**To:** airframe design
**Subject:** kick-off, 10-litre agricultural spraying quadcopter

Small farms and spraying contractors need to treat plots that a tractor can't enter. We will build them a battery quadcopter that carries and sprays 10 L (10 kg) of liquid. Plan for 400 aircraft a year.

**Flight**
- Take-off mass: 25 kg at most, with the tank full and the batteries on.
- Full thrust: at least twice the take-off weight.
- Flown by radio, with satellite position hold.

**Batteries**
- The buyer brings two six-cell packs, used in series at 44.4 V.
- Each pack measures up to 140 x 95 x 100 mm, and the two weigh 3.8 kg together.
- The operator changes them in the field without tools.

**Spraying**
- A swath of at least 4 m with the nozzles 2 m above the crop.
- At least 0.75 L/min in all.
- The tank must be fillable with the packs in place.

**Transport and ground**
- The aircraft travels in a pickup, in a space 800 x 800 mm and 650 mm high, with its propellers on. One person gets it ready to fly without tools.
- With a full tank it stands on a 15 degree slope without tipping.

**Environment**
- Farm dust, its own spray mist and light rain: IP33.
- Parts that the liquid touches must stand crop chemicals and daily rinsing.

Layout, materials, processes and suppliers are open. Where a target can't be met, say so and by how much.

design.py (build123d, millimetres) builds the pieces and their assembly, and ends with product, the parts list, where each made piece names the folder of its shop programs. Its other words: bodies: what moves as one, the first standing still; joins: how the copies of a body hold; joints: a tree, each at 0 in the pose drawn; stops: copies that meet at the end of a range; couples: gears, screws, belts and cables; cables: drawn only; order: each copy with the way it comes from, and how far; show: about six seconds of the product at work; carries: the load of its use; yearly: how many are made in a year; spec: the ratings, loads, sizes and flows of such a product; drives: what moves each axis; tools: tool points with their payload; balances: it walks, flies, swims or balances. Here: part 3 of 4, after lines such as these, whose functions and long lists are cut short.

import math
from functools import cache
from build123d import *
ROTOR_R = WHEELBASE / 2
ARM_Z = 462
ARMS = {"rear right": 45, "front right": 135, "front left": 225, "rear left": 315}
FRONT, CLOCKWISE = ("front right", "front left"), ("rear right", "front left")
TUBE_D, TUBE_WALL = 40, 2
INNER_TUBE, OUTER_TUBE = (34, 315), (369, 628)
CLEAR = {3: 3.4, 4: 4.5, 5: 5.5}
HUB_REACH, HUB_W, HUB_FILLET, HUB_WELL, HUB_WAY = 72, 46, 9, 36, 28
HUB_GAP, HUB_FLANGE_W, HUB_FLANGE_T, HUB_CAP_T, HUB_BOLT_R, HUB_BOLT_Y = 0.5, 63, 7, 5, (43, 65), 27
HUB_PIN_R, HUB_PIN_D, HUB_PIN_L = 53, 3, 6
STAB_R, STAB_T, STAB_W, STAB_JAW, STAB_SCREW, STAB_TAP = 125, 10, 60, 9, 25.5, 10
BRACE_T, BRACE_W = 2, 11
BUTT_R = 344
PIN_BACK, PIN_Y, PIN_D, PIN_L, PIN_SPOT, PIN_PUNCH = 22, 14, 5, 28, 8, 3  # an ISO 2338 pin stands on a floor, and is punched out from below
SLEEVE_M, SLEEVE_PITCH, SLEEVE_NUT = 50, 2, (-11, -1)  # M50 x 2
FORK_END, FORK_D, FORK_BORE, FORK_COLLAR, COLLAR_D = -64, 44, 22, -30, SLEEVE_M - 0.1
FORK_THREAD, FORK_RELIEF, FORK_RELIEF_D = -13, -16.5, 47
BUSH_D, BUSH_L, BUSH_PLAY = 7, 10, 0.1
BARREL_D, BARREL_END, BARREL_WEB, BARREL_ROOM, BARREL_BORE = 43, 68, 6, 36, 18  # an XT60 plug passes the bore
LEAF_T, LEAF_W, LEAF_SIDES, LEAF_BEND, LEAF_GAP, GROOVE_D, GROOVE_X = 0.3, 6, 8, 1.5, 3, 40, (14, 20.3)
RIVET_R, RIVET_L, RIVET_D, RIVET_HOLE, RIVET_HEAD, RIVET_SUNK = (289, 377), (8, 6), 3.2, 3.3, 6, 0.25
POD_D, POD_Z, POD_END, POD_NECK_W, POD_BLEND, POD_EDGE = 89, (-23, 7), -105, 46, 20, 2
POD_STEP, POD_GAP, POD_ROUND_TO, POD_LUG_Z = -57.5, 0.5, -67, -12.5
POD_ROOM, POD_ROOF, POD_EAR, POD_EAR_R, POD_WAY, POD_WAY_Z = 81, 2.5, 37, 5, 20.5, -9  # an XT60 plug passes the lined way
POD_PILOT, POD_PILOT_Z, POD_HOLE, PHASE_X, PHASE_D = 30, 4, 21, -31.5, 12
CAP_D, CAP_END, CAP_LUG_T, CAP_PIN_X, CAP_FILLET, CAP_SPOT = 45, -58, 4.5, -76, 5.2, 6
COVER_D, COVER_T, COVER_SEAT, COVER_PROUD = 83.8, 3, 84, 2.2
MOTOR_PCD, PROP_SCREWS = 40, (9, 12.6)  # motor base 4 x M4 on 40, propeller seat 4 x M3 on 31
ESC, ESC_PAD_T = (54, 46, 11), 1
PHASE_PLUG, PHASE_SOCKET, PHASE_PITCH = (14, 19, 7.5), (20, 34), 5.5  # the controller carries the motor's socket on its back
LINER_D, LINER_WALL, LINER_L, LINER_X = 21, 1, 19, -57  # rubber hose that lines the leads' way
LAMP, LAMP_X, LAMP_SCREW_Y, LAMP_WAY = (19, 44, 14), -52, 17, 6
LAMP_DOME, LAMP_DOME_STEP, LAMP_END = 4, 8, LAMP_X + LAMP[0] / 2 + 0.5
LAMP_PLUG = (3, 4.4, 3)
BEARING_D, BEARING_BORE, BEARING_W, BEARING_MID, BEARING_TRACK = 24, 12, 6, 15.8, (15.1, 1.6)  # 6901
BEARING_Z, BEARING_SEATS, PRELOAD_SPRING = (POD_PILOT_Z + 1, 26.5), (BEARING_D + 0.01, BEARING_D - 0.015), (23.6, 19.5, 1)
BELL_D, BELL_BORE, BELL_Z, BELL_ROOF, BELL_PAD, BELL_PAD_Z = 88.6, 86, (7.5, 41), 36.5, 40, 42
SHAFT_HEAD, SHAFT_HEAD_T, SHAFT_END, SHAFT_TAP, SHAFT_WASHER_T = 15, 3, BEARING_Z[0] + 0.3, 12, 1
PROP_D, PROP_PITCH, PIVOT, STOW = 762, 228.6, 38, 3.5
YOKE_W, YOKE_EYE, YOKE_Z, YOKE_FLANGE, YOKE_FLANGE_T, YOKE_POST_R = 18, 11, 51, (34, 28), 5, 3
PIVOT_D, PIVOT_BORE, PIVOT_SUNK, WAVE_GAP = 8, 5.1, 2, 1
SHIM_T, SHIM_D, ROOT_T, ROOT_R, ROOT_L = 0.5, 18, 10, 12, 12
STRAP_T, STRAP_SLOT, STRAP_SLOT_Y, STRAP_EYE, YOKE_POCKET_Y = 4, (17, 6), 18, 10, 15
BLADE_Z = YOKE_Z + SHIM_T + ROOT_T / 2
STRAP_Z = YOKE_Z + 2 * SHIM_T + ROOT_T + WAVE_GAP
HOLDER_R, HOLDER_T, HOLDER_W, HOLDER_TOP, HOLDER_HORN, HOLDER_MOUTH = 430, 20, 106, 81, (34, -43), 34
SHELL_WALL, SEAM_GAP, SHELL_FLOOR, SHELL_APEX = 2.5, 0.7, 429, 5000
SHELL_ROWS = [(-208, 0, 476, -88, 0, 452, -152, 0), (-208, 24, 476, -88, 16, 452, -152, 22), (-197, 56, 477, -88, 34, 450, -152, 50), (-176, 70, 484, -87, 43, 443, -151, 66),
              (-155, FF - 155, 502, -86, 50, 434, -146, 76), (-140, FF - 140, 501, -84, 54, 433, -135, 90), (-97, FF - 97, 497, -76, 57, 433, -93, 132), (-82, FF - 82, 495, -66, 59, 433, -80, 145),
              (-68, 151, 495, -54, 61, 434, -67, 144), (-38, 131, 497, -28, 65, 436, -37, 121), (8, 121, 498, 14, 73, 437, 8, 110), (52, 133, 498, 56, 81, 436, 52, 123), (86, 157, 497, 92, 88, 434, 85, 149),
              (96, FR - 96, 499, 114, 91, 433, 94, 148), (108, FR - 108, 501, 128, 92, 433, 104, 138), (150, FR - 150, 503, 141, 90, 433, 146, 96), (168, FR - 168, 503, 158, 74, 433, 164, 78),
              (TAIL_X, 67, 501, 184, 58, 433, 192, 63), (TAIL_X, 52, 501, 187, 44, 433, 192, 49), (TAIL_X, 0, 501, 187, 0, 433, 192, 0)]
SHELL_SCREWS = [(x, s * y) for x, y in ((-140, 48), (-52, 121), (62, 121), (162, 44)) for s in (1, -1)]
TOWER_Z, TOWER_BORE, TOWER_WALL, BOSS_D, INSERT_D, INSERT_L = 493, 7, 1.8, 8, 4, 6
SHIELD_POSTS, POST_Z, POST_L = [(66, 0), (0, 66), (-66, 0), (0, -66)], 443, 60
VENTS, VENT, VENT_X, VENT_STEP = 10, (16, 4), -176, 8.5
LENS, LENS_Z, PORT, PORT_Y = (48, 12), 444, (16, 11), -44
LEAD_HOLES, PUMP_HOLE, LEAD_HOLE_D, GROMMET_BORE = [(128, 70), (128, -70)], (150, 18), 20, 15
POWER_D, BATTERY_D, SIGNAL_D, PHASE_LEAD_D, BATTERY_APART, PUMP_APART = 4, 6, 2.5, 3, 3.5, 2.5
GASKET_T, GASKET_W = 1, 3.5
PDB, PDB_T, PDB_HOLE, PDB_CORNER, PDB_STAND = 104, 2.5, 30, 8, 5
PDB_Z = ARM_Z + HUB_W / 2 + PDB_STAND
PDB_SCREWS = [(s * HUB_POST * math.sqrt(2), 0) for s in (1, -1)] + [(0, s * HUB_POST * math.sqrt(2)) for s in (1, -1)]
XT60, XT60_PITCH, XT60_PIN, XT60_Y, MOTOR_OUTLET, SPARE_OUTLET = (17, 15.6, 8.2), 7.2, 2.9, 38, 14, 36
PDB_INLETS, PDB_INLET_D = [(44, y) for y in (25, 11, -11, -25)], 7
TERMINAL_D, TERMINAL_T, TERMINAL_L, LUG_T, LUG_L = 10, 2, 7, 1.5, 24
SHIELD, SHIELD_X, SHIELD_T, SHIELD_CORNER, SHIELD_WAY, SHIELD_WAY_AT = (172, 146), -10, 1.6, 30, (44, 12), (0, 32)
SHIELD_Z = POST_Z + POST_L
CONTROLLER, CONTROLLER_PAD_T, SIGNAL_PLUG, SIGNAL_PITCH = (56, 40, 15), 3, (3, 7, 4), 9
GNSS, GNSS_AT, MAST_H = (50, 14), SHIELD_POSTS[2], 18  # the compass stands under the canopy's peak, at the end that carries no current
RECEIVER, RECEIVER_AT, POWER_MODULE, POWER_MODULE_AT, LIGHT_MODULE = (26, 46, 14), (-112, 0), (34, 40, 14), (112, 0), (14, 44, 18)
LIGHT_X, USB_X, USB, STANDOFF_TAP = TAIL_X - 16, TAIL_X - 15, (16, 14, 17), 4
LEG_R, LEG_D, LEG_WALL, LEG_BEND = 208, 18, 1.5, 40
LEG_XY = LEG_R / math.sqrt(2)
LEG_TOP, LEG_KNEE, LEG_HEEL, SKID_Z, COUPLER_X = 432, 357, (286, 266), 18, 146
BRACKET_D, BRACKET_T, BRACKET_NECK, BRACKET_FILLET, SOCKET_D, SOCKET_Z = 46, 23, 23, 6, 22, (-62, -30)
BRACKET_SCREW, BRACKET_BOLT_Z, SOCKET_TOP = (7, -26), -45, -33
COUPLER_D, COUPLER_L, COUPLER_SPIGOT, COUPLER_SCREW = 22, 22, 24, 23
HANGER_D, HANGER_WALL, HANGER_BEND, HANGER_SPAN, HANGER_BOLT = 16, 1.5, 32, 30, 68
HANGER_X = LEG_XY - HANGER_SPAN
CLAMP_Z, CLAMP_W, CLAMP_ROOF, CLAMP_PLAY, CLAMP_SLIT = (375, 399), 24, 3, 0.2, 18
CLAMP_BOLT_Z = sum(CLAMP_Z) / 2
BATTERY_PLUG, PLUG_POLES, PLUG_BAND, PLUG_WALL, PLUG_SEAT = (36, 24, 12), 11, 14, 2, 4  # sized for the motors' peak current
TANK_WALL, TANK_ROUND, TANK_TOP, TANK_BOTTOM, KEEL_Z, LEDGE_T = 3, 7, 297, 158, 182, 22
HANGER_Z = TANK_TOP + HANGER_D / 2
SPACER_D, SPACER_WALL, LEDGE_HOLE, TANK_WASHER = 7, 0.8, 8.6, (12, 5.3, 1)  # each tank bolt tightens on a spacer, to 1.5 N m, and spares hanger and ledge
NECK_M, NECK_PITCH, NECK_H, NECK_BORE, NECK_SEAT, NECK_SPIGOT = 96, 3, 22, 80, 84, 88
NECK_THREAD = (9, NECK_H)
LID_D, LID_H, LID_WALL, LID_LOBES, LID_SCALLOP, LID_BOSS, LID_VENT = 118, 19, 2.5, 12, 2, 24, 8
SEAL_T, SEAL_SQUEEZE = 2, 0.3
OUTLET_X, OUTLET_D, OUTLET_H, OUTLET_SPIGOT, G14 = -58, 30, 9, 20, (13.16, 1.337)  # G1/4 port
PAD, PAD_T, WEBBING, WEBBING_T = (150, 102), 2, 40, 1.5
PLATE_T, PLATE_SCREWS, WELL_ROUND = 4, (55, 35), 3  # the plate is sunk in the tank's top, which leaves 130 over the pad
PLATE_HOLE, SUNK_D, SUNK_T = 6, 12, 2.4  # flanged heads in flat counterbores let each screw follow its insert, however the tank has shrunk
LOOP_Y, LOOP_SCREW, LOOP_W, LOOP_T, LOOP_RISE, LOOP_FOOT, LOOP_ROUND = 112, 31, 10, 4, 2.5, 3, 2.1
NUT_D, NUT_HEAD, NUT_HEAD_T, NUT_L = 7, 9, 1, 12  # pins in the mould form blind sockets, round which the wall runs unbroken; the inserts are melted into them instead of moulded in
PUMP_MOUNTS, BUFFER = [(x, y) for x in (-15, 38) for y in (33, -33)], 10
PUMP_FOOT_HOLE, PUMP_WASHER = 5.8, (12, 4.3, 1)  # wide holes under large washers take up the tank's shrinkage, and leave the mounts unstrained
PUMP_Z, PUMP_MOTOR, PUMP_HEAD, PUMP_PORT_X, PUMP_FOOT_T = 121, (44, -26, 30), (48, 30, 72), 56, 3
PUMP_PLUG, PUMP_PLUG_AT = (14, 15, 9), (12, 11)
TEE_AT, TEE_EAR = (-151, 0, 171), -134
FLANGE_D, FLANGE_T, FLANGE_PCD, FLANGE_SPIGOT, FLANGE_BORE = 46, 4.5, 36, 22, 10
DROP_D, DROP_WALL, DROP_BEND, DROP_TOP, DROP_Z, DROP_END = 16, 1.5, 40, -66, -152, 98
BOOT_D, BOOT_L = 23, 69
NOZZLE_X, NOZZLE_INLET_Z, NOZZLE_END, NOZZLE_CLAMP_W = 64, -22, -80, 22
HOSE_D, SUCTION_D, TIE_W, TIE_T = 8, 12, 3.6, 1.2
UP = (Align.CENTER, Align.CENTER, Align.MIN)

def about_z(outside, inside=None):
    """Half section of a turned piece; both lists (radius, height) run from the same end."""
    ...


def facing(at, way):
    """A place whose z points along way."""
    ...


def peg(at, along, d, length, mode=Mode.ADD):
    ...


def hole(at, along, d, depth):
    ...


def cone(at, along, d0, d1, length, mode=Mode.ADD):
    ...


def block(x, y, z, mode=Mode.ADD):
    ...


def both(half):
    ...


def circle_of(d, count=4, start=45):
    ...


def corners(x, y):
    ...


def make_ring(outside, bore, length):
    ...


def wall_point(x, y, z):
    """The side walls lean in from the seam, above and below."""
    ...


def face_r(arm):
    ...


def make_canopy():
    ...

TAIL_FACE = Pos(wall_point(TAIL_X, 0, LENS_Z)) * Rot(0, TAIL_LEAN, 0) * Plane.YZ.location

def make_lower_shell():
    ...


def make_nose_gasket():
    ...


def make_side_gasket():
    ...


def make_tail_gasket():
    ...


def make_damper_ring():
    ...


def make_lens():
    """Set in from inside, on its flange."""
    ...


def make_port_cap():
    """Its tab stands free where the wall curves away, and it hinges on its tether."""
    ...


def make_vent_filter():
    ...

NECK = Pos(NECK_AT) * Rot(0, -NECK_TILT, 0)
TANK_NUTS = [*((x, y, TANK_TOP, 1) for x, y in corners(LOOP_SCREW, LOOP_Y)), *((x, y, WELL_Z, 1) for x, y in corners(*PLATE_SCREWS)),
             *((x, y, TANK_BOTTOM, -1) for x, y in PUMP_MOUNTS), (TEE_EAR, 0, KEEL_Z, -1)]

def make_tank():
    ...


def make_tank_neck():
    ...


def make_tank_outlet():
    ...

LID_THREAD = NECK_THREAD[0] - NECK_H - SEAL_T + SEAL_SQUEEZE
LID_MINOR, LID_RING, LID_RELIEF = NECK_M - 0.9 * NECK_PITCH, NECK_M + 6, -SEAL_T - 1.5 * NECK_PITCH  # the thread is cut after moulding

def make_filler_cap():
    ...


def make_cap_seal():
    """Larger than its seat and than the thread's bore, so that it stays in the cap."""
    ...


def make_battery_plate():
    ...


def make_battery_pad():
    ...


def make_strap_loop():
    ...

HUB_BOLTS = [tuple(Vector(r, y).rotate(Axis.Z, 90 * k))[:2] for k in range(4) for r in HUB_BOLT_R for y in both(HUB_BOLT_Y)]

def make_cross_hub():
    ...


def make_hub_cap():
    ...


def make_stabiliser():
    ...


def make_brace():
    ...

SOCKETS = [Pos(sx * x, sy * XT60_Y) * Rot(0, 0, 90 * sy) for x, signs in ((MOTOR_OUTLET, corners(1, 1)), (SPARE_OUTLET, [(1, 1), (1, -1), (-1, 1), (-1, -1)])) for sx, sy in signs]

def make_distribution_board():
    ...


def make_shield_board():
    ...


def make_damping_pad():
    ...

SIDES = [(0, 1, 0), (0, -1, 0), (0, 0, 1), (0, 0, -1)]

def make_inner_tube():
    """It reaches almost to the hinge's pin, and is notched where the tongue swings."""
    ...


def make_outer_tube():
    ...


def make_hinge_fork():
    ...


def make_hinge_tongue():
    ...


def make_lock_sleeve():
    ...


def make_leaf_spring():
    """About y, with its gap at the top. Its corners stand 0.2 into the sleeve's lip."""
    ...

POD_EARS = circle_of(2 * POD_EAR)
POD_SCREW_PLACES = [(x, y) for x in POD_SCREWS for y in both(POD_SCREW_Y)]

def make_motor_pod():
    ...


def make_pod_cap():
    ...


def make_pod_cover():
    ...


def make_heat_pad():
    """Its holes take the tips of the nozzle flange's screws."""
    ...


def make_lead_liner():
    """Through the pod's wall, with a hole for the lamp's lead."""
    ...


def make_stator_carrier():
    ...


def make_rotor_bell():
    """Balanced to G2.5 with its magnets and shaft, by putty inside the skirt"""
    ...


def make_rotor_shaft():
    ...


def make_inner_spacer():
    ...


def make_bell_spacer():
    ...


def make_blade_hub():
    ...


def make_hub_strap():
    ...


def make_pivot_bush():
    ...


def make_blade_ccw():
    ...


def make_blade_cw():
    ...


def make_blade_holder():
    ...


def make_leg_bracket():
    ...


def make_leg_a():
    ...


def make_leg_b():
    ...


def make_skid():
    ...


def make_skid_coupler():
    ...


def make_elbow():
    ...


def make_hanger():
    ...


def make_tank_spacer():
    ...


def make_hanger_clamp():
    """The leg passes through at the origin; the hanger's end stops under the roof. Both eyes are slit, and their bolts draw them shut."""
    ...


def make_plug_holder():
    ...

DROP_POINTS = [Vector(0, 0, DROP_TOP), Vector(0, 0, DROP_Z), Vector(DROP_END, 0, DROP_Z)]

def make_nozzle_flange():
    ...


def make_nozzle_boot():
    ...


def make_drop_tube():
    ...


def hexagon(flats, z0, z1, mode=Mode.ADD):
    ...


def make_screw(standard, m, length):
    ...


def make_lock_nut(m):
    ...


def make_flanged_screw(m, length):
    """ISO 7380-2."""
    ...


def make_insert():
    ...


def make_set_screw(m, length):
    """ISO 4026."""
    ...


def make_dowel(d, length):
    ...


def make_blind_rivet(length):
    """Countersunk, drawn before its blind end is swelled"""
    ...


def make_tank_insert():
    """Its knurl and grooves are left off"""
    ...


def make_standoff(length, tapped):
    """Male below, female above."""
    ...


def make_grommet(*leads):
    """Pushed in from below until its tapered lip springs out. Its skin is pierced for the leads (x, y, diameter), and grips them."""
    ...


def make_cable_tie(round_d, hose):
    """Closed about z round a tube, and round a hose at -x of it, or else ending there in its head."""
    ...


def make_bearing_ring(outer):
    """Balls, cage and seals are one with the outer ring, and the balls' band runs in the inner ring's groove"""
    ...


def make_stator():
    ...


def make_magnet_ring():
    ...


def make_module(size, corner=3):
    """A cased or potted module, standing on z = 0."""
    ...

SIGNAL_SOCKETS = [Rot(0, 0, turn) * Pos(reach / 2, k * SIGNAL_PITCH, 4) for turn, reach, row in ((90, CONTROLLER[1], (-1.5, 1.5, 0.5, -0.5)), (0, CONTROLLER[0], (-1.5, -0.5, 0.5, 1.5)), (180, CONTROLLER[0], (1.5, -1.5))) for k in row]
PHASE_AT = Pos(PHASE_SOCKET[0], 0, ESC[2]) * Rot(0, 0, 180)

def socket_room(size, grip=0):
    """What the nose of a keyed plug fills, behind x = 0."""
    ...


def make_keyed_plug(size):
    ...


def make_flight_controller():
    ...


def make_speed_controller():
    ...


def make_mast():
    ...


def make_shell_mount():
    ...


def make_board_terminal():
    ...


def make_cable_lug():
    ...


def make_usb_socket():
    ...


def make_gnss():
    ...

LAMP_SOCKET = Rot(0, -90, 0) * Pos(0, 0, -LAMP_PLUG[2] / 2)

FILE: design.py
def make_arm_lamp():
    room = socket_room(LAMP_PLUG)
    with BuildPart() as p:
        with BuildSketch():
            RectangleRounded(*LAMP[:2], 6)
        extrude(amount=-LAMP[2], taper=6)
        fillet(p.faces().sort_by(Axis.Z)[0].edges(), 2)
        with Locations((0, 0, LAMP_DOME / 2 - LAMP[2])), GridLocations(0, LAMP_DOME_STEP, 1, 3):
            Sphere(LAMP_DOME)
        for y in both(LAMP_SCREW_Y):
            hole((0, y, 0), (0, 0, -1), CLEAR[3], 4)
            hole((0, y, -4), (0, 0, -1), 6.4, LAMP[2])
        add(LAMP_SOCKET * room, mode=Mode.SUBTRACT)
    return p.part


def make_xt60_socket():
    length, wide, high = XT60
    with BuildPart() as p:
        block((-2, length - 2), both(wide / 2), (0, high))
        block((length - 10, length), both(wide / 2 - 1), (1, high - 1), Mode.SUBTRACT)
        chamfer(p.edges().filter_by(Axis.X).group_by(Axis.Y)[-1], 0.8)
        for y in both(XT60_PITCH / 2):
            peg((0, y, 0), (0, 0, -1), XT60_PIN - 0.2, PDB_T + 1)
    return p.part


def make_xt60_plug(beyond=12):
    """Short, it is a blanking cap."""
    length, wide, high = XT60
    with BuildPart() as p:
        block((length - 2, length + beyond), both(wide / 2), (0, high))
        chamfer(p.edges().filter_by(Axis.X).group_by(Axis.Y)[-1], 2)
        block((length - 10, length), both(wide / 2 - 0.98), (1, high - 1))
    return p.part


def make_battery_plug():
    with BuildPart() as p:
        Box(*BATTERY_PLUG, align=UP)
        chamfer(p.edges().filter_by(Axis.X).group_by(Axis.Y)[-1], 2.5)
        block((BATTERY_PLUG[0] / 2 - 10, BATTERY_PLUG[0] / 2), (1.2 - BATTERY_PLUG[1] / 2, BATTERY_PLUG[1] / 2 - 2.6), (1.2, BATTERY_PLUG[2] - 1.2), Mode.SUBTRACT)
        for y in both(PLUG_POLES / 2):
            peg((BATTERY_PLUG[0] / 2 - 10, y - 0.7, BATTERY_PLUG[2] / 2), (1, 0, 0), 8, 9)
    return p.part

def make_battery_strap():
    """700 long: sewn round the far loop, led round the near one, and laid back on itself twice. Its end lies over the near hanger."""
    low, bar = TANK_TOP + PAD_T, TANK_TOP + NUT_HEAD_T + LOOP_RISE + LOOP_T / 2
    tip, fold, over, hanger = LEG_XY + 30, PAD[1] / 2 + 20, bar + LOOP_T / 2 + 1.4 * WEBBING_T, TANK_TOP + HANGER_D + WEBBING_T / 2
    with BuildPart() as p:
        with BuildSketch(Plane.YZ):
            with BuildLine():
                FilletPolyline((-PAD[1] / 2, low + 2 * WEBBING_T), (8 - LOOP_Y, over), (-LOOP_Y - 8, over), (6 - LEG_XY, hanger), (-LEG_XY - 6, hanger), (-tip, TANK_TOP + 5), radius=2)
            trace(line_width=WEBBING_T)
            with Locations((-LOOP_Y, low)):
                Rectangle(2 * LOOP_Y, 2 * WEBBING_T, align=(Align.MIN, Align.MIN))
                RectangleRounded(LOOP_Y + fold, 3 * WEBBING_T, 1, align=(Align.MIN, Align.MIN))
            with Locations(*[(y, bar) for y in both(LOOP_Y)]):
                RectangleRounded(LOOP_W + 2 * WEBBING_T, LOOP_T + 2 * WEBBING_T, WEBBING_T)
                Rectangle(LOOP_W + 0.04, LOOP_T + 0.04, mode=Mode.SUBTRACT)
        extrude(amount=WEBBING / 2, both=True)
        with BuildSketch():
            SlotOverall(2 * tip - 1, WEBBING + 0.2, rotation=90)
        extrude(amount=ARM_Z, mode=Mode.INTERSECT)
    return p.part


def make_strainer():
    """Its rim lies between the neck's seat and the cap's seal."""
    rim, top, deep = NECK_SEAT / 2 - 0.2, 3 - SEAL_SQUEEZE, 30
    with BuildPart() as p:
        revolve(about_z([(rim - 10, -deep), (rim - 2.4, 0), (rim, 0), (rim, top)], [(0, -deep), (0, 1 - deep), (rim - 10.8, 1 - deep), (rim - 3.2, top)]), Axis.Z)
        with PolarLocations(18, 8):
            Cylinder(4, 2 * deep + 1, mode=Mode.SUBTRACT)
    return p.part


def make_breather():
    with BuildPart() as p:
        revolve(about_z([(LID_VENT / 2 - 0.4, -6), (LID_VENT / 2 + 0.4, -4), (LID_VENT / 2, -4), (LID_VENT / 2, 0), (7, 0), (6, 2)], [(2.8, -6), (2.8, 0), (1, 0), (1, 2)]), Axis.Z)
    return p.part


ELBOW_AXIS, ELBOW_REACH = 17.5, 30


def make_outlet_elbow():
    """G1/4 push-in elbow; the hexagon seats on z = 0."""
    with BuildPart() as p:
        peg((0, 0, 0), (0, 0, -1), G14[0], 7)
        hexagon(16, 0, 5.5)
        peg((0, 0, 5.5), (0, 0, 1), 15, ELBOW_AXIS - 5.5)
        peg((-9, 0, ELBOW_AXIS), (1, 0, 0), 21, ELBOW_REACH + 6)
        peg((0, 0, ELBOW_AXIS), (1, 0, 0), 17, ELBOW_REACH)
        hole((0, 0, -7), (0, 0, 1), 8, ELBOW_AXIS + 7)
        hole((-5, 0, ELBOW_AXIS), (1, 0, 0), SUCTION_D, ELBOW_REACH + 5)
    return p.part


TEE_REACH = 22


def make_tee():
    ear, roof = TEE_EAR - TEE_AT[0], KEEL_Z - NUT_HEAD_T - TEE_AT[2]
    with BuildPart() as p:
        peg((0, -TEE_REACH, 0), (0, 1, 0), 15, 2 * TEE_REACH)
        peg((0, 0, 0), (0, 0, -1), 14, TEE_REACH)
        block((-4, ear + 6), both(6), (roof - 3, roof))
        hole((ear, 0, roof), (0, 0, -1), CLEAR[4], 3)
        hole((0, -TEE_REACH, 0), (0, 1, 0), HOSE_D, 2 * TEE_REACH)
        hole((0, 0, 0), (0, 0, -1), HOSE_D - 0.1, TEE_REACH)
    return p.part


BUFFER_STUD = 10
PUMP_FOOT = TANK_BOTTOM - NUT_HEAD_T - BUFFER - PUMP_Z
PUMP_PORT = PUMP_HEAD[0] / 2 + 16


def make_buffer():
    with BuildPart() as p:
        peg((0, 0, 0), (0, 0, 1), BUFFER, BUFFER)
        peg((0, 0, -BUFFER_STUD), (0, 0, 1), 4, BUFFER + 2 * BUFFER_STUD)
    return p.part


PUMP_SOCKET = Pos(PUMP_HEAD[2], PUMP_PLUG_AT[0], PUMP_PLUG_AT[1] - PUMP_PLUG[2] / 2)


def make_pump_case():
    room = socket_room(PUMP_PLUG)
    (d, back, front), (side, _, end) = PUMP_MOTOR, PUMP_HEAD
    with BuildPart() as p:
        peg((back, 0, 0), (1, 0, 0), d, front - back)
        with BuildSketch(Plane.YZ.offset(front)):
            RectangleRounded(side, side, 9)
        extrude(amount=end - front)
        block((PUMP_MOUNTS[0][0] - 8, PUMP_MOUNTS[-1][0] + 8), both(PUMP_MOUNTS[0][1] + 8), (PUMP_FOOT - PUMP_FOOT_T, PUMP_FOOT))
        block((back + 6, front), both(8), (0, PUMP_FOOT))
        peg((PUMP_PORT_X, -PUMP_PORT, 0), (0, 1, 0), 17, 2 * PUMP_PORT)
        hole((PUMP_PORT_X, 0, 0), (0, 1, 0), SUCTION_D, PUMP_PORT)
        hole((PUMP_PORT_X, 0, 0), (0, -1, 0), HOSE_D, PUMP_PORT)
        hole((back, 0, 0), (1, 0, 0), 8.1, front - back + 15)
        hole((back + 8, 0, 0), (1, 0, 0), 27, front - back - 16)
        hole((front + 1, 0, 0), (1, 0, 0), 20, 10)
        for x, y in PUMP_MOUNTS:
            hole((x, y, PUMP_FOOT), (0, 0, -1), PUMP_FOOT_HOLE, PUMP_FOOT_T)
        add(PUMP_SOCKET * room, mode=Mode.SUBTRACT)
    return p.part


def make_pump_rotor():
    """Shaft, magnet and the eccentric that works the diaphragm."""
    _, back, front = PUMP_MOTOR
    with BuildPart() as p:
        peg((back, 0, 0), (1, 0, 0), 8, front - back + 14.9)
        peg((back + 9, 0, 0), (1, 0, 0), 26, front - back - 18)
        peg((front + 2, 0, 1.5), (1, 0, 0), 15, 8)
    return p.part


NOZZLE_EAR, NOZZLE_PORT, NOZZLE_BORE, G18 = 15, -34, 4, (9.73, 0.907)  # G1/8 port


def make_nozzle_body():
    """Boom-clamp body with its inlet and the diaphragm valve against drips; the origin is on the drop tube's axis."""
    valve, slope = Vector(0, 0, -50), Vector(-1, 0, 0).rotate(Axis.Y, -20)
    with BuildPart() as p:
        block(both(NOZZLE_CLAMP_W / 2), both(12), (-12, -POD_GAP))
        block(both(7), (-NOZZLE_EAR - 1, NOZZLE_EAR + 5), (-8, -POD_GAP))
        peg((0, 0, -10), (0, 0, -1), 16, -10 - NOZZLE_END)
        peg((13, 0, NOZZLE_INLET_Z), (-1, 0, 0), 11, 13 - NOZZLE_PORT)
        peg((NOZZLE_PORT, 0, NOZZLE_INLET_Z), (1, 0, 0), 16, 10)
        for x in (-21, -16, -11):
            cone((x, 0, NOZZLE_INLET_Z), (1, 0, 0), 11.2, 13, 3)
        peg(valve, slope, 15, 16)
        peg(valve + slope * 14, slope, 23, 12)
        peg(valve + slope * 26, slope, 27, 14)
        peg(valve + slope * 40, slope, 16, 6)
        hole((-NOZZLE_CLAMP_W, 0, 0), (1, 0, 0), DROP_D, 2 * NOZZLE_CLAMP_W)
        hole((0, NOZZLE_EAR, 0), (0, 0, -1), 4, 8)
        hole((2.5, 0, NOZZLE_INLET_Z), (-1, 0, 0), 6, 2.5 - NOZZLE_PORT)
        hole((NOZZLE_PORT, 0, NOZZLE_INLET_Z), (1, 0, 0), G18[0], FITTING_THREAD + 2)
        hole((0, 0, NOZZLE_INLET_Z), (0, 0, -1), NOZZLE_BORE, NOZZLE_INLET_Z - NOZZLE_END)
    return p.part


def make_nozzle_clamp():
    with BuildPart() as p:
        peg((-NOZZLE_CLAMP_W / 2, 0, 0), (1, 0, 0), DROP_D + 6, NOZZLE_CLAMP_W)
        for x in both(NOZZLE_CLAMP_W / 2 - 1):
            peg((x - 1, 0, 0), (1, 0, 0), DROP_D + 12, 2)
        block(both(NOZZLE_CLAMP_W), both(NOZZLE_CLAMP_W), (-DROP_D, POD_GAP), Mode.SUBTRACT)
        block(both(7), (-NOZZLE_EAR - 4, NOZZLE_EAR + 5), (POD_GAP, 4.5))
        block(both(7), (-NOZZLE_EAR - 4, -NOZZLE_EAR - 1), (-10.5, POD_GAP))
        block(both(7), (-NOZZLE_EAR - 4, 2 - NOZZLE_EAR), (-10.5, -8))
        peg((0, 0, 0), (0, 0, 1), 12, 16)
        hole((0, 0, 16), (0, 0, -1), 6, 5)
        hole((-NOZZLE_CLAMP_W, 0, 0), (1, 0, 0), DROP_D, 2 * NOZZLE_CLAMP_W)
        hole((0, NOZZLE_EAR, 0), (0, 0, 1), CLEAR[4], 4.5)
        hole((0, NOZZLE_EAR, 4.5), (0, 0, 1), 8, DROP_D)
    return p.part


def make_nozzle_cap():
    """Quarter-turn cap with two wings, holding the fan tip."""
    with BuildPart() as p:
        revolve(about_z([(9, -17), (13.5, -12), (13.5, 4)]), Axis.Z)
        block(both(1.5), both(19), (-12, 2))
        hole((0, 0, 0), (0, 0, 1), 16, 4)
        hole((0, 0, 0), (0, 0, -1), 12, 17)
    return p.part


def make_fan_tip():
    with BuildPart() as p:
        revolve(about_z([(4, -20), (6, -17), (6, 0)], [(0.4, -20), (0.4, -17), (NOZZLE_BORE / 2, -15), (NOZZLE_BORE / 2, 0)]), Axis.Z)
        block(both(0.5), both(6), (-20, -18.5), Mode.SUBTRACT)
    return p.part


def make_tube_plug():
    """Its three ribs stand proud of the tube's bore."""
    stem, rib = DROP_D / 2 - DROP_WALL - 0.6, DROP_D / 2 - DROP_WALL + 0.2
    ribs = [p for z in (-10, -7, -4) for p in ((stem, z), (rib, z + 1), (rib, z + 1.5), (stem, z + 1.5))]
    with BuildPart() as p:
        revolve(about_z([*ribs, (stem, 0), (DROP_D / 2, 0), (DROP_D / 2, 2), (DROP_D / 2 - 1, 3)], [(stem - 1, -10), (stem - 1, 1.5), (0, 1.5), (0, 3)]), Axis.Z)
    return p.part


FITTING_L, FITTING_THREAD, COLLAR_L = 18.5, 6, 2.5


def make_push_in_fitting():
    with BuildPart() as p:
        peg((0, 0, 0), (0, 0, -1), G18[0], FITTING_THREAD)
        hexagon(14, 0, 5)
        peg((0, 0, 5), (0, 0, 1), 13.8, FITTING_L - 5)
        hole((0, 0, -FITTING_THREAD), (0, 0, 1), 6, FITTING_L)
        hole((0, 0, COLLAR_L), (0, 0, 1), HOSE_D, FITTING_L)
        hole((0, 0, FITTING_L), (0, 0, -1), 10.5, 5)
    return p.part


def make_release_collar():
    with BuildPart() as p:
        revolve(about_z([(5.25, -4), (5.25, 0), (7, 0), (7, COLLAR_L)], [(HOSE_D / 2, -4), (HOSE_D / 2, COLLAR_L)]), Axis.Z)
    return p.part


# ================================================================ where the copies stand
ARM = [Pos(0, 0, ARM_Z) * Rot(0, 0, angle) for angle in ARMS.values()]
HINGE = [a * Pos(BUTT_R, 0, 0) for a in ARM]
POD = [a * Pos(ROTOR_R, 0, 0) for a in ARM]
BRACKET = [a * Pos(LEG_R, 0, 0) for a in ARM]
SPRAYING = [k for k, arm in enumerate(ARMS) if arm in FRONT]
DROP = [POD[k] for k in SPRAYING]
NOZZLE = [d * Pos(NOZZLE_X, 0, DROP_Z) for d in DROP]
BLADE = [[pod * Pos(0, s * PIVOT, BLADE_Z) * Rot(0, 0, 180 + s * STOW) for s in (1, -1)] for pod in POD]
QUARTERS = corners(1, 1)  # signs of x and y, in the order of the arms
CLAMP = [Pos(sx * LEG_XY, sy * LEG_XY, CLAMP_BOLT_Z) * Rot(0, 0, 90 - 90 * sx) for sx, sy in QUARTERS]
HOLDER_BACK = [Plane((LEG_XY - HANGER_SPAN / 2, sy * (LEG_XY + CLAMP_W / 2), CLAMP_BOLT_Z), x_dir=(1, 0, 0), z_dir=(0, sy, 0)).location for sy in (1, -1)]
ALONG_X, OVER = Plane.YZ.location, Rot(180, 0, 0)
HANGING = Plane((0, 0, 0), x_dir=(0, 0, 1), z_dir=(1, 0, 0)).location
PDB_TOP, SHIELD_TOP, BAY_Z = PDB_Z + PDB_T, SHIELD_Z + SHIELD_T, SHELL_FLOOR + SHELL_WALL
LID = NECK * Pos(0, 0, NECK_H + SEAL_T - SEAL_SQUEEZE)
OUTLET = Plane((OUTLET_X, 0, TANK_BOTTOM - OUTLET_H), x_dir=(0, 1, 0), z_dir=(0, 0, -1)).location
DESK = Pos(0, 0, SHIELD_TOP + CONTROLLER_PAD_T)
ESC_AT = Pos(0, 0, POD_Z[0] + COVER_T + ESC_PAD_T)
PLUGGED, RIM_Z = SOCKETS[:6], ARM_Z - SEAM_GAP / 2
TANK_BOLTS, LEDGE_Z = corners(HANGER_BOLT, LEG_XY), TANK_TOP - LEDGE_T
SPARE_LEAD = [(68, -PUMP_HEAD[0] / 2, PUMP_Z + 13), (67, -55, PUMP_Z + 13), (70, -55, 115)]  # its plug ends above the pump's underside
CHIN = (wall_point(*SHELL_ROWS[0][:2], SHELL_ROWS[0][5]), Vector(*SHELL_ROWS[0][-2:], SHELL_FLOOR))
CHIN_WAY = (CHIN[1] - CHIN[0]).normalized()
BEHIND_VENTS = Plane(CHIN[0] + CHIN_WAY * ((VENT_X - CHIN[0].X) / CHIN_WAY.X - 1), x_dir=CHIN_WAY, z_dir=CHIN_WAY.cross(Vector(0, 1, 0))).offset(SHELL_WALL).location
HOSE_DROP = TIE_T + HOSE_D / 2
ARM_TIES, BARREL_TIE, BOOT_TIE = (266, 578), BUTT_R + BARREL_END - TIE_W / 2, -84


def heel(sx, sy):
    up = Vector(sx * (LEG_XY - LEG_HEEL[0]), sy * (LEG_XY - LEG_HEEL[1]), LEG_KNEE - SKID_Z)
    return Plane((sx * LEG_HEEL[0], sy * LEG_HEEL[1], SKID_Z), x_dir=(-sx, 0, 0), z_dir=Vector(-sx, 0, 0).cross(up)).location


def cap_screw(m, length):
    return make_screw("ISO4762", m, length)


def button_screw(m, length):
    return make_screw("ISO7380", m, length)


def at_all(places, piece):
    return [place * piece for place in places]


if __name__ == "__main__":
    assembly = Compound(children=[
        ARM[0] * make_cross_hub(),  # Cross hub-1
        ARM[0] * make_hub_cap(),  # Hub cap-1
        *at_all([a * Pos(HUB_PIN_R, 0, -HUB_W / 2) for a in ARM], make_dowel(HUB_PIN_D, HUB_PIN_L)),  # Hub pin
        *at_all([a * Pos(INNER_TUBE[0], 0, 0) for a in ARM], make_inner_tube()),  # Inner tube
        *at_all([ARM[0] * Pos(x, y, HUB_GAP + HUB_CAP_T) for x, y in HUB_BOLTS], cap_screw(4, 12)),  # Hub bolt
        *at_all([a * Pos(STAB_R, 0, 0) for a in ARM], make_stabiliser()),  # Stabiliser
        Pos(0, 0, ARM_Z + HUB_W / 2) * make_brace(),  # Brace-1
        *at_all([a * Pos(STAB_R, STAB_SCREW, HUB_W / 2 + BRACE_T) for a in ARM], cap_screw(3, 35)),  # Stabiliser screw
        *at_all([a * Pos(STAB_R, -STAB_SCREW, HUB_W / 2 + BRACE_T) for a in ARM], cap_screw(3, 10)),  # Brace screw
        *at_all([Pos(x, y, PDB_Z - PDB_STAND) for x, y in PDB_SCREWS], make_standoff(PDB_STAND, STANDOFF_TAP)),  # Board standoff
        Pos(0, 0, PDB_Z) * make_distribution_board(),  # Distribution board-1
        *at_all([Pos(0, 0, PDB_TOP) * s for s in SOCKETS], make_xt60_socket()),  # Power socket
        *at_all([Pos(0, 0, PDB_TOP) * s for s in PLUGGED], make_xt60_plug()),  # Power plug
        *at_all([Pos(0, 0, PDB_TOP) * s for s in SOCKETS[len(PLUGGED):]], make_xt60_plug(2)),  # Socket cap
        *at_all([Pos(x, y, PDB_TOP) for x, y in PDB_INLETS], make_board_terminal()),  # Board terminal
        *at_all([Pos(x, y, PDB_TOP + TERMINAL_T) for x, y in PDB_INLETS], make_cable_lug()),  # Cable lug
        *at_all([Pos(x, y, PDB_TOP + TERMINAL_T + LUG_T) for x, y in PDB_INLETS], button_screw(5, 8)),  # Terminal screw
        *at_all([Pos(x, y, PDB_TOP) for x, y in PDB_SCREWS], button_screw(3, 6)),  # Board screw

        make_lower_shell(),  # Lower shell-1
        *at_all([Pos(x, y, BAY_Z) for x, y in PDB_SCREWS], make_shell_mount()),  # Shell mount
        *at_all([Pos(x, y, SHELL_FLOOR) * OVER for x, y in PDB_SCREWS], button_screw(3, 6)),  # Mount screw
        make_canopy(),  # Canopy-1
        Pos(0, 0, RIM_Z) * make_nose_gasket(),  # Nose gasket-1
        Pos(0, 0, RIM_Z) * make_tail_gasket(),  # Tail gasket-1
        *at_all([Pos(0, 0, RIM_Z + GASKET_T / 2) * turn * Pos(0, 0, -GASKET_T / 2) for turn in (Rot(), OVER)], make_side_gasket()),  # Side gasket
        *at_all([a * Pos(face_r(arm), 0, 0) * ALONG_X for a, arm in zip(ARM, ARMS)], make_damper_ring()),  # Damper ring
        *at_all([Pos(x, y, TOWER_Z) * OVER for x, y in SHELL_SCREWS], make_insert()),  # Canopy insert
        *at_all([Pos(x, y, TOWER_Z - SHELL_WALL) * OVER for x, y in SHELL_SCREWS], cap_screw(3, 8)),  # Canopy screw
        *at_all([Pos(x, y, POST_Z) for x, y in SHIELD_POSTS], make_insert()),  # Post insert
        *at_all([Pos(x, y, POST_Z) for x, y in SHIELD_POSTS], make_standoff(POST_L, 8)),  # Shield post
        Pos(0, 0, SHIELD_Z) * make_shield_board(),  # Shield board-1
        *at_all([Pos(x, y, SHIELD_TOP) for x, y in SHIELD_POSTS if (x, y) != GNSS_AT], button_screw(3, 6)),  # Shield screw
        Pos(0, 0, SHIELD_TOP) * make_damping_pad(),  # Damping pad-1
        DESK * make_flight_controller(),  # Flight controller-1
        *at_all([DESK * s for s in SIGNAL_SOCKETS], make_keyed_plug(SIGNAL_PLUG)),  # Signal plug
        Pos(*GNSS_AT, SHIELD_TOP) * make_mast(),  # Satellite mast-1
        Pos(*GNSS_AT, SHIELD_TOP + MAST_H) * make_gnss(),  # Satellite module-1
        Pos(*RECEIVER_AT, BAY_Z) * make_module(RECEIVER),  # Receiver-1
        Pos(*POWER_MODULE_AT, BAY_Z) * make_module(POWER_MODULE),  # Power module-1
        Pos(LIGHT_X, 0, BAY_Z) * make_module(LIGHT_MODULE),  # Status light-1
        Pos(USB_X, PORT_Y, BAY_Z) * make_usb_socket(),  # USB socket-1
        TAIL_FACE * make_lens(),  # Lens-1
        TAIL_FACE * Pos(PORT_Y, 0, 0) * make_port_cap(),  # Port cap-1
        *at_all([Pos(x, y, SHELL_FLOOR) for x, y in LEAD_HOLES], make_grommet(*((x, 0, BATTERY_D) for x in both(BATTERY_APART)))),  # Lead grommet
        Pos(*PUMP_HOLE, SHELL_FLOOR) * make_grommet((0, PUMP_APART, POWER_D), (0, -PUMP_APART, SIGNAL_D)),  # Pump grommet-1
        BEHIND_VENTS * make_vent_filter(),  # Vent filter-1

        *at_all(HINGE, make_hinge_fork()),  # Hinge fork
        *at_all(HINGE, make_hinge_tongue()),  # Hinge tongue
        *at_all([h * Pos(-PIN_BACK, PIN_Y, -PIN_L / 2) for h in HINGE], make_dowel(PIN_D, PIN_L)),  # Hinge pin
        *at_all([h * Pos(-PIN_BACK, PIN_Y, -BUSH_L / 2) for h in HINGE], make_ring(BUSH_D, PIN_D + BUSH_PLAY, BUSH_L)),  # Hinge bush
        *at_all([h * Pos(sum(GROOVE_X) / 2, 0, 0) * Rot(0, 0, 90) for h in HINGE], make_leaf_spring()),  # Leaf spring
        *at_all(HINGE, make_lock_sleeve()),  # Lock sleeve
        *at_all([a * Pos(RIVET_R[0], 0, 0) * facing(Vector(s) * (FORK_D / 2 - RIVET_SUNK), s) for a in ARM for s in SIDES], make_blind_rivet(RIVET_L[0])),  # Fork rivet
        *at_all([a * Pos(RIVET_R[1], 0, 0) * facing(Vector(s) * (BARREL_D / 2 - RIVET_SUNK), s) for a in ARM for s in SIDES], make_blind_rivet(RIVET_L[1])),  # Tongue rivet
        *at_all([a * Pos(OUTER_TUBE[0], 0, 0) for a in ARM], make_outer_tube()),  # Outer tube
        *at_all([a * Pos(BARREL_TIE, 0, 0) * HANGING for a in ARM], make_cable_tie(BARREL_D, HOSE_D)),  # Barrel tie

        *at_all(POD, make_motor_pod()),  # Motor pod
        *at_all(POD, make_pod_cap()),  # Pod cap
        *at_all([p * Pos(x, y, POD_GAP + CAP_LUG_T) for p in POD for x, y in POD_SCREW_PLACES], cap_screw(3, 12)),  # Pod screw
        *at_all([p * Pos(CAP_PIN_X, 0, CAP_D / 2) for p in POD], button_screw(3, 5)),  # Locating screw
        *at_all([p * Pos(0, 0, POD_Z[0]) for p in POD], make_pod_cover()),  # Pod cover
        *at_all([p * Pos(x, y, POD_Z[0]) * OVER for p in POD for x, y in POD_EARS], button_screw(3, 10)),  # Cover screw
        *at_all([p * Pos(0, 0, POD_Z[0] + COVER_T) for p in POD], make_heat_pad()),  # Heat pad
        *at_all([p * ESC_AT for p in POD], make_speed_controller()),  # Speed controller
        *at_all([p * ESC_AT * PHASE_AT for p in POD], make_keyed_plug(PHASE_PLUG)),  # Phase plug
        *at_all([p * Pos(LINER_X, 0, POD_WAY_Z) for p in POD], make_lead_liner()),  # Lead liner
        *at_all([p * Pos(LAMP_X, 0, POD_Z[0]) for p in POD], make_arm_lamp()),  # Arm lamp
        *at_all([p * Pos(LAMP_X, 0, POD_Z[0]) * LAMP_SOCKET for p in POD], make_keyed_plug(LAMP_PLUG)),  # Lamp plug
        *at_all([p * Pos(LAMP_X, y, POD_Z[0] - 4) * OVER for p in POD for y in both(LAMP_SCREW_Y)], cap_screw(3, 10)),  # Lamp screw
        *at_all(POD, make_stator_carrier()),  # Stator carrier
        *at_all([p * Pos(x, y, POD_ROOF) * OVER for p in POD for x, y in circle_of(MOTOR_PCD)], cap_screw(4, 10)),  # Motor screw
        *at_all(POD, make_stator()),  # Stator
        *at_all([p * Pos(0, 0, z) for p in POD for z in BEARING_Z], make_bearing_ring(True)),  # Bearing outer ring
        *at_all([p * Pos(0, 0, z) for p in POD for z in BEARING_Z], make_bearing_ring(False)),  # Bearing inner ring
        *at_all([p * Pos(0, 0, POD_PILOT_Z) for p in POD], make_ring(*PRELOAD_SPRING)),  # Preload spring
        *at_all([p * Pos(0, 0, BEARING_Z[0] + BEARING_W) for p in POD], make_inner_spacer()),  # Inner spacer
        *at_all([p * Pos(0, 0, BEARING_Z[1] + BEARING_W) for p in POD], make_bell_spacer()),  # Bell spacer
        *at_all(POD, make_rotor_bell()),  # Rotor bell
        *at_all(POD, make_magnet_ring()),  # Magnet ring
        *at_all(POD, make_rotor_shaft()),  # Rotor shaft
        *at_all([p * Pos(0, 0, BEARING_Z[0] - SHAFT_WASHER_T) for p in POD], make_ring(15, 5.3, SHAFT_WASHER_T)),  # Shaft washer
        *at_all([p * Pos(0, 0, BEARING_Z[0] - SHAFT_WASHER_T) * OVER for p in POD], cap_screw(5, 12)),  # Shaft screw

        *at_all(POD, make_blade_hub()),  # Blade hub
        *at_all([p * Pos(x, y, BELL_PAD_Z + YOKE_FLANGE_T) for p in POD for x, y in corners(*PROP_SCREWS[::-1])], cap_screw(3, 10)),  # Propeller screw
        *at_all([p * Pos(0, 0, STRAP_Z) for p in POD], make_hub_strap()),  # Hub strap
        *at_all([p * Pos(0, 0, STRAP_Z + STRAP_T) for p in POD], button_screw(4, 12)),  # Strap screw
        *at_all([p * Pos(0, y, YOKE_Z - PIVOT_SUNK) for p in POD for y in (PIVOT, -PIVOT)], make_pivot_bush()),  # Pivot bush
        *at_all([p * Pos(0, y, STRAP_Z + STRAP_T) for p in POD for y in (PIVOT, -PIVOT)], button_screw(5, 25)),  # Pivot screw
        *at_all([p * Pos(0, y, STRAP_Z - WAVE_GAP) for p in POD for y in (PIVOT, -PIVOT)], make_ring(16, PIVOT_D + 0.4, WAVE_GAP)),  # Wave washer
        *at_all([p * Pos(0, y, z) for p in POD for z in (YOKE_Z, STRAP_Z - WAVE_GAP - SHIM_T) for y in (PIVOT, -PIVOT)], make_ring(SHIM_D, PIVOT_D + 0.2, SHIM_T)),  # Blade washer
        *at_all([b for pair, arm in zip(BLADE, ARMS) if arm in CLOCKWISE for b in pair], make_blade_cw()),  # Blade CW
        *at_all([b for pair, arm in zip(BLADE, ARMS) if arm not in CLOCKWISE for b in pair], make_blade_ccw()),  # Blade CCW
        *at_all([a * Pos(HOLDER_R, 0, 0) * ALONG_X for a in ARM], make_blade_holder()),  # Blade holder

        *at_all(BRACKET, make_leg_bracket()),  # Leg bracket
        *at_all([b * facing((0, BRACKET_D / 2, 0), (0, 1, 0)) for b in BRACKET], make_set_screw(3, 5)),  # Bracket dog
        *at_all([b * facing((x, BRACKET_NECK / 2, BRACKET_SCREW[1]), (0, 1, 0)) for b in BRACKET for x in both(BRACKET_SCREW[0])], button_screw(3, 20)),  # Bracket screw
        *at_all([b * facing((0, SOCKET_D / 2, BRACKET_BOLT_Z), (0, 1, 0)) for b in BRACKET], button_screw(3, 30)),  # Leg bolt

        *at_all([b * facing((0, -SOCKET_D / 2, BRACKET_BOLT_Z), (0, -1, 0)) for b in BRACKET], make_lock_nut(3)),  # Leg nut
        *at_all([Rot(0, 0, turn) * Pos(LEG_XY, LEG_XY, LEG_TOP) for turn in (0, 180)], make_leg_a()),  # Leg A
        *at_all([Rot(0, 0, turn) * Pos(LEG_XY, -LEG_XY, LEG_TOP) for turn in (180, 0)], make_leg_b()),  # Leg B
        *at_all([heel(*q) for q in QUARTERS], make_elbow()),  # Elbow
        *at_all([Rot(0, 0, turn) * Pos(0, LEG_HEEL[1], SKID_Z) for turn in (0, 180)], make_skid()),  # Skid
        *at_all([Rot(0, 0, turn) * Pos(x, LEG_HEEL[1], SKID_Z) for turn in (0, 180) for x in (COUPLER_X, -COUPLER_X)], make_skid_coupler()),  # Skid coupler
        *at_all([Rot(0, 0, turn) * facing((x + dx, LEG_HEEL[1] - LEG_D / 2, SKID_Z), (0, -1, 0)) for turn in (0, 180) for x in (COUPLER_X, -COUPLER_X) for dx in both(COUPLER_SCREW)], button_screw(3, 6)),  # Skid screw
        *at_all(CLAMP, make_hanger_clamp()),  # Hanger clamp
        *at_all([Pos(0, y, HANGER_Z) for y in (LEG_XY, -LEG_XY)], make_hanger()),  # Hanger
        *at_all([facing((sx * x, sy * (LEG_XY + CLAMP_W / 2 + PLUG_WALL * (sx > 0)), CLAMP_BOLT_Z), (0, sy, 0)) for sx, sy in QUARTERS for x in (LEG_XY, HANGER_X)], button_screw(3, 30)),  # Clamp bolt
        *at_all([facing((sx * x, sy * (LEG_XY - CLAMP_W / 2), CLAMP_BOLT_Z), (0, -sy, 0)) for sx, sy in QUARTERS for x in (LEG_XY, HANGER_X)], make_lock_nut(3)),  # Clamp nut
        *at_all(HOLDER_BACK, make_plug_holder()),  # Plug holder
        *at_all([h * Pos(2, 0, PLUG_SEAT) for h in HOLDER_BACK], make_battery_plug()),  # Battery plug

        make_tank(),  # Tank-1
        *at_all([Pos(x, y, LEDGE_Z) for x, y in TANK_BOLTS], make_tank_spacer()),  # Tank spacer
        *at_all([Pos(x, y, z) for z in (TANK_TOP + HANGER_D, LEDGE_Z - TANK_WASHER[2]) for x, y in TANK_BOLTS], make_ring(*TANK_WASHER)),  # Tank washer
        *at_all([Pos(x, y, TANK_TOP + HANGER_D + TANK_WASHER[2]) for x, y in TANK_BOLTS], cap_screw(5, 50)),  # Tank bolt
        *at_all([Pos(x, y, LEDGE_Z - TANK_WASHER[2]) * OVER for x, y in TANK_BOLTS], make_lock_nut(5)),  # Tank nut
        *at_all([facing((x, y, z), (0, 0, side)) for x, y, z, side in TANK_NUTS], make_tank_insert()),  # Tank insert
        NECK * make_tank_neck(),  # Tank neck-1
        NECK * Pos(0, 0, NECK_H - 3) * make_strainer(),  # Strainer-1
        LID * Pos(0, 0, -SEAL_T) * make_cap_seal(),  # Cap seal-1
        LID * make_filler_cap(),  # Filler cap-1
        LID * Pos(0, 0, LID_WALL + 1.5) * make_breather(),  # Breather-1
        Pos(OUTLET_X, 0, TANK_BOTTOM) * make_tank_outlet(),  # Tank outlet-1
        OUTLET * make_outlet_elbow(),  # Outlet elbow-1
        Pos(0, 0, TANK_TOP - PLATE_T) * make_battery_plate(),  # Battery plate-1
        *at_all([Pos(x, y, TANK_TOP - SUNK_T) for x, y in corners(*PLATE_SCREWS)], make_flanged_screw(4, 10)),  # Plate screw
        Pos(0, 0, TANK_TOP) * make_battery_pad(),  # Battery pad-1
        *at_all([Pos(0, y, TANK_TOP + NUT_HEAD_T) for y in (LOOP_Y, -LOOP_Y)], make_strap_loop()),  # Strap loop
        *at_all([Pos(x, y, TANK_TOP + NUT_HEAD_T + LOOP_FOOT) for x, y in corners(LOOP_SCREW, LOOP_Y)], button_screw(4, 12)),  # Loop screw
        make_battery_strap(),  # Battery strap-1
        *at_all([Pos(x, y, PUMP_Z + PUMP_FOOT) for x, y in PUMP_MOUNTS], make_buffer()),  # Pump mount
        Pos(0, 0, PUMP_Z) * make_pump_case(),  # Pump case-1
        Pos(0, 0, PUMP_Z) * make_pump_rotor(),  # Pump rotor-1
        Pos(0, 0, PUMP_Z) * PUMP_SOCKET * make_keyed_plug(PUMP_PLUG),  # Pump plug-1
        *at_all([Pos(x, y, PUMP_Z + PUMP_FOOT - PUMP_FOOT_T) * OVER for x, y in PUMP_MOUNTS], make_ring(*PUMP_WASHER)),  # Pump washer
        *at_all([Pos(x, y, PUMP_Z + PUMP_FOOT - PUMP_FOOT_T - PUMP_WASHER[2]) * OVER for x, y in PUMP_MOUNTS], make_lock_nut(4)),  # Pump nut
        facing(SPARE_LEAD[-1], Vector(SPARE_LEAD[-1]) - Vector(SPARE_LEAD[-2])) * make_module((10, 5.2, 16), 2),  # Spare plug-1
        Pos(TEE_AT) * make_tee(),  # Tee-1
        Pos(TEE_EAR, 0, KEEL_Z - NUT_HEAD_T - 3) * OVER * button_screw(4, 12),  # Tee screw-1

        *at_all([d * Pos(0, 0, POD_Z[0]) for d in DROP], make_nozzle_flange()),  # Nozzle flange
        *at_all([d * Pos(x, y, POD_Z[0] - FLANGE_T) * OVER for d in DROP for x, y in circle_of(FLANGE_PCD)], button_screw(3, 8)),  # Flange screw
        *at_all([d * Pos(0, 0, POD_Z[0] - FLANGE_T - BOOT_L) for d in DROP], make_nozzle_boot()),  # Nozzle boot
        *at_all(DROP, make_drop_tube()),  # Drop tube
        *at_all([d * Pos(DROP_POINTS[-1]) * ALONG_X for d in DROP], make_tube_plug()),  # Tube plug
        *at_all(NOZZLE, make_nozzle_body()),  # Nozzle body
        *at_all(NOZZLE, make_nozzle_clamp()),  # Nozzle clamp
        *at_all([n * Pos(0, NOZZLE_EAR, 4.5) for n in NOZZLE], button_screw(4, 12)),  # Nozzle screw
        *at_all([n * Pos(0, 0, NOZZLE_END) for n in NOZZLE], make_nozzle_cap()),  # Nozzle cap
        *at_all([n * Pos(0, 0, NOZZLE_END) for n in NOZZLE], make_fan_tip()),  # Fan tip
        *at_all([n * facing((NOZZLE_PORT, 0, NOZZLE_INLET_Z), (-1, 0, 0)) for n in NOZZLE], make_push_in_fitting()),  # Nozzle fitting
        *at_all([n * facing((NOZZLE_PORT - FITTING_L, 0, NOZZLE_INLET_Z), (-1, 0, 0)) for n in NOZZLE], make_release_collar()),  # Release collar
        *at_all([d * Pos(0, 0, BOOT_TIE) for d in DROP], make_cable_tie(BOOT_D, HOSE_D)),  # Boot tie
        *at_all([ARM[k] * Pos(r, 0, 0) * HANGING for k in SPRAYING for r in ARM_TIES], make_cable_tie(TUBE_D, HOSE_D)),  # Hose tie
    ])


# ================================================================ the product
def of(name, k=0, per=1):
    """The copies of a piece that belong to the k-th arm or side."""
    return [f"{name}-{k * per + i + 1}" for i in range(per)]


def each(k, *names):
    return [copy for name in names for copy in (of(name, k) if isinstance(name, str) else of(name[0], k, name[1]))]


def point(place, *at):
    return [round(v, 3) for v in (place * Pos(*at)).position]


def way(place, *along):
    return [round(v, 6) for v in (place * Pos(*along)).position - place.position]


def made(name, material, finish, **more):
    return {name: {"folder": name.lower().replace(" ", "_"), "material": material, "finish": finish, **more}}


def bought(names, what, finish="stainless steel", **more):
    return {name: {"bought": what, "finish": finish, **more} for name in names.split(", ")}


def thread(male, d, pitch, start, end):
    return {"male": male, "d": d, "pitch": pitch, "from": list(start), "to": list(end)}


def standoff_threads(length, tapped):
    return [thread(True, 3, 0.5, (0, 0, 0), (0, 0, -6)), thread(False, 3, 0.5, (0, 0, length), (0, 0, length - tapped))]


ALU, TUBE_ALU, BLACK = "aluminium 6061-T6", "aluminium 6063-T6", "#1d1d20 anodised"
RED, NYLON, RUBBER, WHITE = "#ee2a18 paint", "black plastic", "black rubber", "#f2f2f0 plastic"
MOTOR, PUMP = "frameless outrunner motor 8120, 100 KV, 44.4 V, 2.7 N m, 6.9 N m peak", "brushless motor 44.4 V 60 W with driver and diaphragm pump head, 3.8 L/min, 6 bar"
NOZZLE_UNIT, FITTING = "boom-clamp nozzle body with diaphragm check valve, quarter-turn cap and 110-01 fan tip", "push-in fitting G1/8, 8 mm tube, straight, 10 bar"

pieces = {
    **made("Cross hub", ALU, BLACK), **made("Hub cap", ALU, BLACK), **made("Stabiliser", ALU, BLACK), **made("Brace", ALU, BLACK),
    **made("Distribution board", "FR4", "green"), **made("Shield board", "FR4", "green"), **made("Damping pad", "foam", "grey foam"),
    **made("Canopy", "ABS", RED), **made("Lower shell", "ABS", RED), **made("Lens", "PC", "clear"), **made("Port cap", "rubber EPDM", "#8c1410 rubber"),
    **made("Nose gasket", "foam", RUBBER), **made("Side gasket", "foam", RUBBER), **made("Tail gasket", "foam", RUBBER), **made("Damper ring", "rubber EPDM", RUBBER), **made("Vent filter", "foam", "black foam", flexible=True),
    **made("Hinge fork", ALU, BLACK, threads=[thread(True, SLEEVE_M, SLEEVE_PITCH, (0, 0, 0), (FORK_THREAD, 0, 0))]), **made("Hinge tongue", ALU, BLACK),
    **made("Lock sleeve", ALU, BLACK, threads=[thread(False, SLEEVE_M, SLEEVE_PITCH, (SLEEVE_NUT[0], 0, 0), (SLEEVE_NUT[1], 0, 0))]),
    **made("Leaf spring", "stainless spring steel 301", "stainless steel", flexible=True), **made("Lead liner", "rubber EPDM", RUBBER),
    **made("Heat pad", "rubber", "grey rubber"),  # an acrylic rubber, filled to conduct heat and adhesive on both faces
    **made("Motor pod", ALU, BLACK), **made("Pod cap", ALU, BLACK), **made("Pod cover", ALU, BLACK), **made("Stator carrier", ALU, "aluminium"), **made("Rotor bell", ALU, BLACK),
    **made("Rotor shaft", "stainless steel 303", "stainless steel"), **made("Inner spacer", ALU, "aluminium"), **made("Bell spacer", ALU, "aluminium"),
    **made("Blade hub", ALU, BLACK), **made("Hub strap", ALU, BLACK), **made("Pivot bush", "stainless steel 303", "stainless steel"),
    **made("Blade CW", "PA6-GF30", "#3a3a40 plastic"), **made("Blade CCW", "PA6-GF30", "#3a3a40 plastic"), **made("Blade holder", "foam", "#2e2c2e foam"),
    **made("Leg bracket", ALU, BLACK), **made("Leg A", TUBE_ALU, BLACK), **made("Leg B", TUBE_ALU, BLACK), **made("Skid", TUBE_ALU, BLACK), **made("Skid coupler", ALU, BLACK),
    **made("Elbow", "foam", "#f0302c foam"), **made("Hanger", TUBE_ALU, BLACK), **made("Hanger clamp", ALU, BLACK), **made("Plug holder", "PA6-GF30", NYLON),
    **made("Tank", "HDPE", WHITE), **made("Tank outlet", "HDPE", WHITE, threads=[thread(False, *G14, (0, 0, -OUTLET_H), (0, 0, TANK_WALL))]),
    **made("Tank neck", "HDPE", WHITE, threads=[thread(True, NECK_M, NECK_PITCH, (0, 0, NECK_THREAD[1]), (0, 0, NECK_THREAD[0]))]),
    **made("Filler cap", "PP", NYLON, threads=[thread(False, NECK_M, NECK_PITCH, (0, 0, LID_THREAD), (0, 0, LID_RELIEF))]),
    **made("Cap seal", "rubber EPDM", RUBBER), **made("Battery plate", "phenolic laminate", "#2b2b2e plastic"), **made("Battery pad", "foam", "#38383c foam"),
    **made("Strap loop", ALU, BLACK), **made("Tank spacer", TUBE_ALU, "aluminium"),
    **made("Nozzle flange", ALU, BLACK), **made("Nozzle boot", "rubber EPDM", RUBBER), **made("Drop tube", TUBE_ALU, BLACK),

    # a tube maker supplies the carbon tube cut to length and drilled
    **bought("Inner tube", "roll-wrapped carbon fibre tube 40 x 36, 3K twill, ground, 281 long", "#2b2b2e plastic", material="carbon fibre epoxy", grams=103),
    **bought("Outer tube", "roll-wrapped carbon fibre tube 40 x 36, 3K twill, ground, 259 long", "#2b2b2e plastic", material="carbon fibre epoxy", grams=95),
    # every screw in a metal thread is set with medium thread locker, which joins doesn't list
    **bought("Hub bolt", "ISO4762 M4x12"), **bought("Stabiliser screw", "ISO4762 M3x35"), **bought("Brace screw, Lamp screw, Propeller screw", "ISO4762 M3x10"),
    **bought("Canopy screw", "ISO4762 M3x8"), **bought("Pod screw", "ISO4762 M3x12"), **bought("Motor screw", "ISO4762 M4x10"), **bought("Shaft screw", "ISO4762 M5x12"), **bought("Tank bolt", "ISO4762 M5x50"),
    **bought("Locating screw", "ISO7380 M3x5"), **bought("Board screw, Shield screw, Mount screw, Skid screw", "ISO7380 M3x6"), **bought("Flange screw", "ISO7380 M3x8"), **bought("Cover screw", "ISO7380 M3x10"),
    **bought("Bracket screw", "ISO7380 M3x20"), **bought("Leg bolt, Clamp bolt", "ISO7380 M3x30"),
    **bought("Plate screw", "flanged button head screw ISO 7380-2 M4 x 10", material="stainless steel", grams=1.6, threads=[thread(True, 4, 0.7, (0, 0, 0), (0, 0, -10))]),
    **bought("Tee screw, Nozzle screw, Loop screw", "ISO7380 M4x12"), **bought("Strap screw", "ISO7380 M4x12", "blackened steel"),
    **bought("Leg nut, Clamp nut", "ISO10511 M3"), **bought("Pump nut", "ISO10511 M4"), **bought("Tank nut", "ISO7040 M5"),
    **bought("Hinge pin", "ISO2338 5x28"), **bought("Hub pin", "ISO2338 3x6"), **bought("Canopy insert, Post insert", "INSERT M3x6", "brass"), **bought("Bearing outer ring, Bearing inner ring", "BEARING 6901", "steel"),
    **bought("Shaft washer", "large washer ISO7093 M5, 15 x 1", material="stainless steel", grams=1.2), **bought("Tank washer", "washer NF E 25-513 M5, 5.3 x 12 x 1", material="stainless steel", grams=0.7),
    **bought("Pivot screw", "ISO7380 M5x25", "blackened steel"), **bought("Terminal screw", "ISO7380 M5x8"), **bought("Bracket dog", "ISO4026 M3x5", "blackened steel"),
    **bought("Preload spring", "wave spring for a 24 mm bearing, 2.5 free, 60 N at 1", "steel", material="spring steel", grams=0.3),
    **bought("Wave washer", "wave spring 8.4 x 16 x 0.25, 1.5 free, 100 N at 1", "steel", material="spring steel", grams=0.3),
    **bought("Blade washer", "ptfe washer 8.2 x 18 x 0.5", "white plastic", material="PTFE", grams=0.25),
    **bought("Hinge bush", "wrapped composite bush 5 x 7 x 10", "bronze", material="bronze", grams=1.4),
    **bought("Fork rivet", "ISO 15978 countersunk blind rivet, 3.2 by 8 long, grip 3.5 to 5", "aluminium", material="aluminium AlMg3.5", grams=0.3),
    **bought("Tongue rivet", "ISO 15978 countersunk blind rivet, 3.2 by 6 long, grip 2 to 3.5", "aluminium", material="aluminium AlMg3.5", grams=0.25),
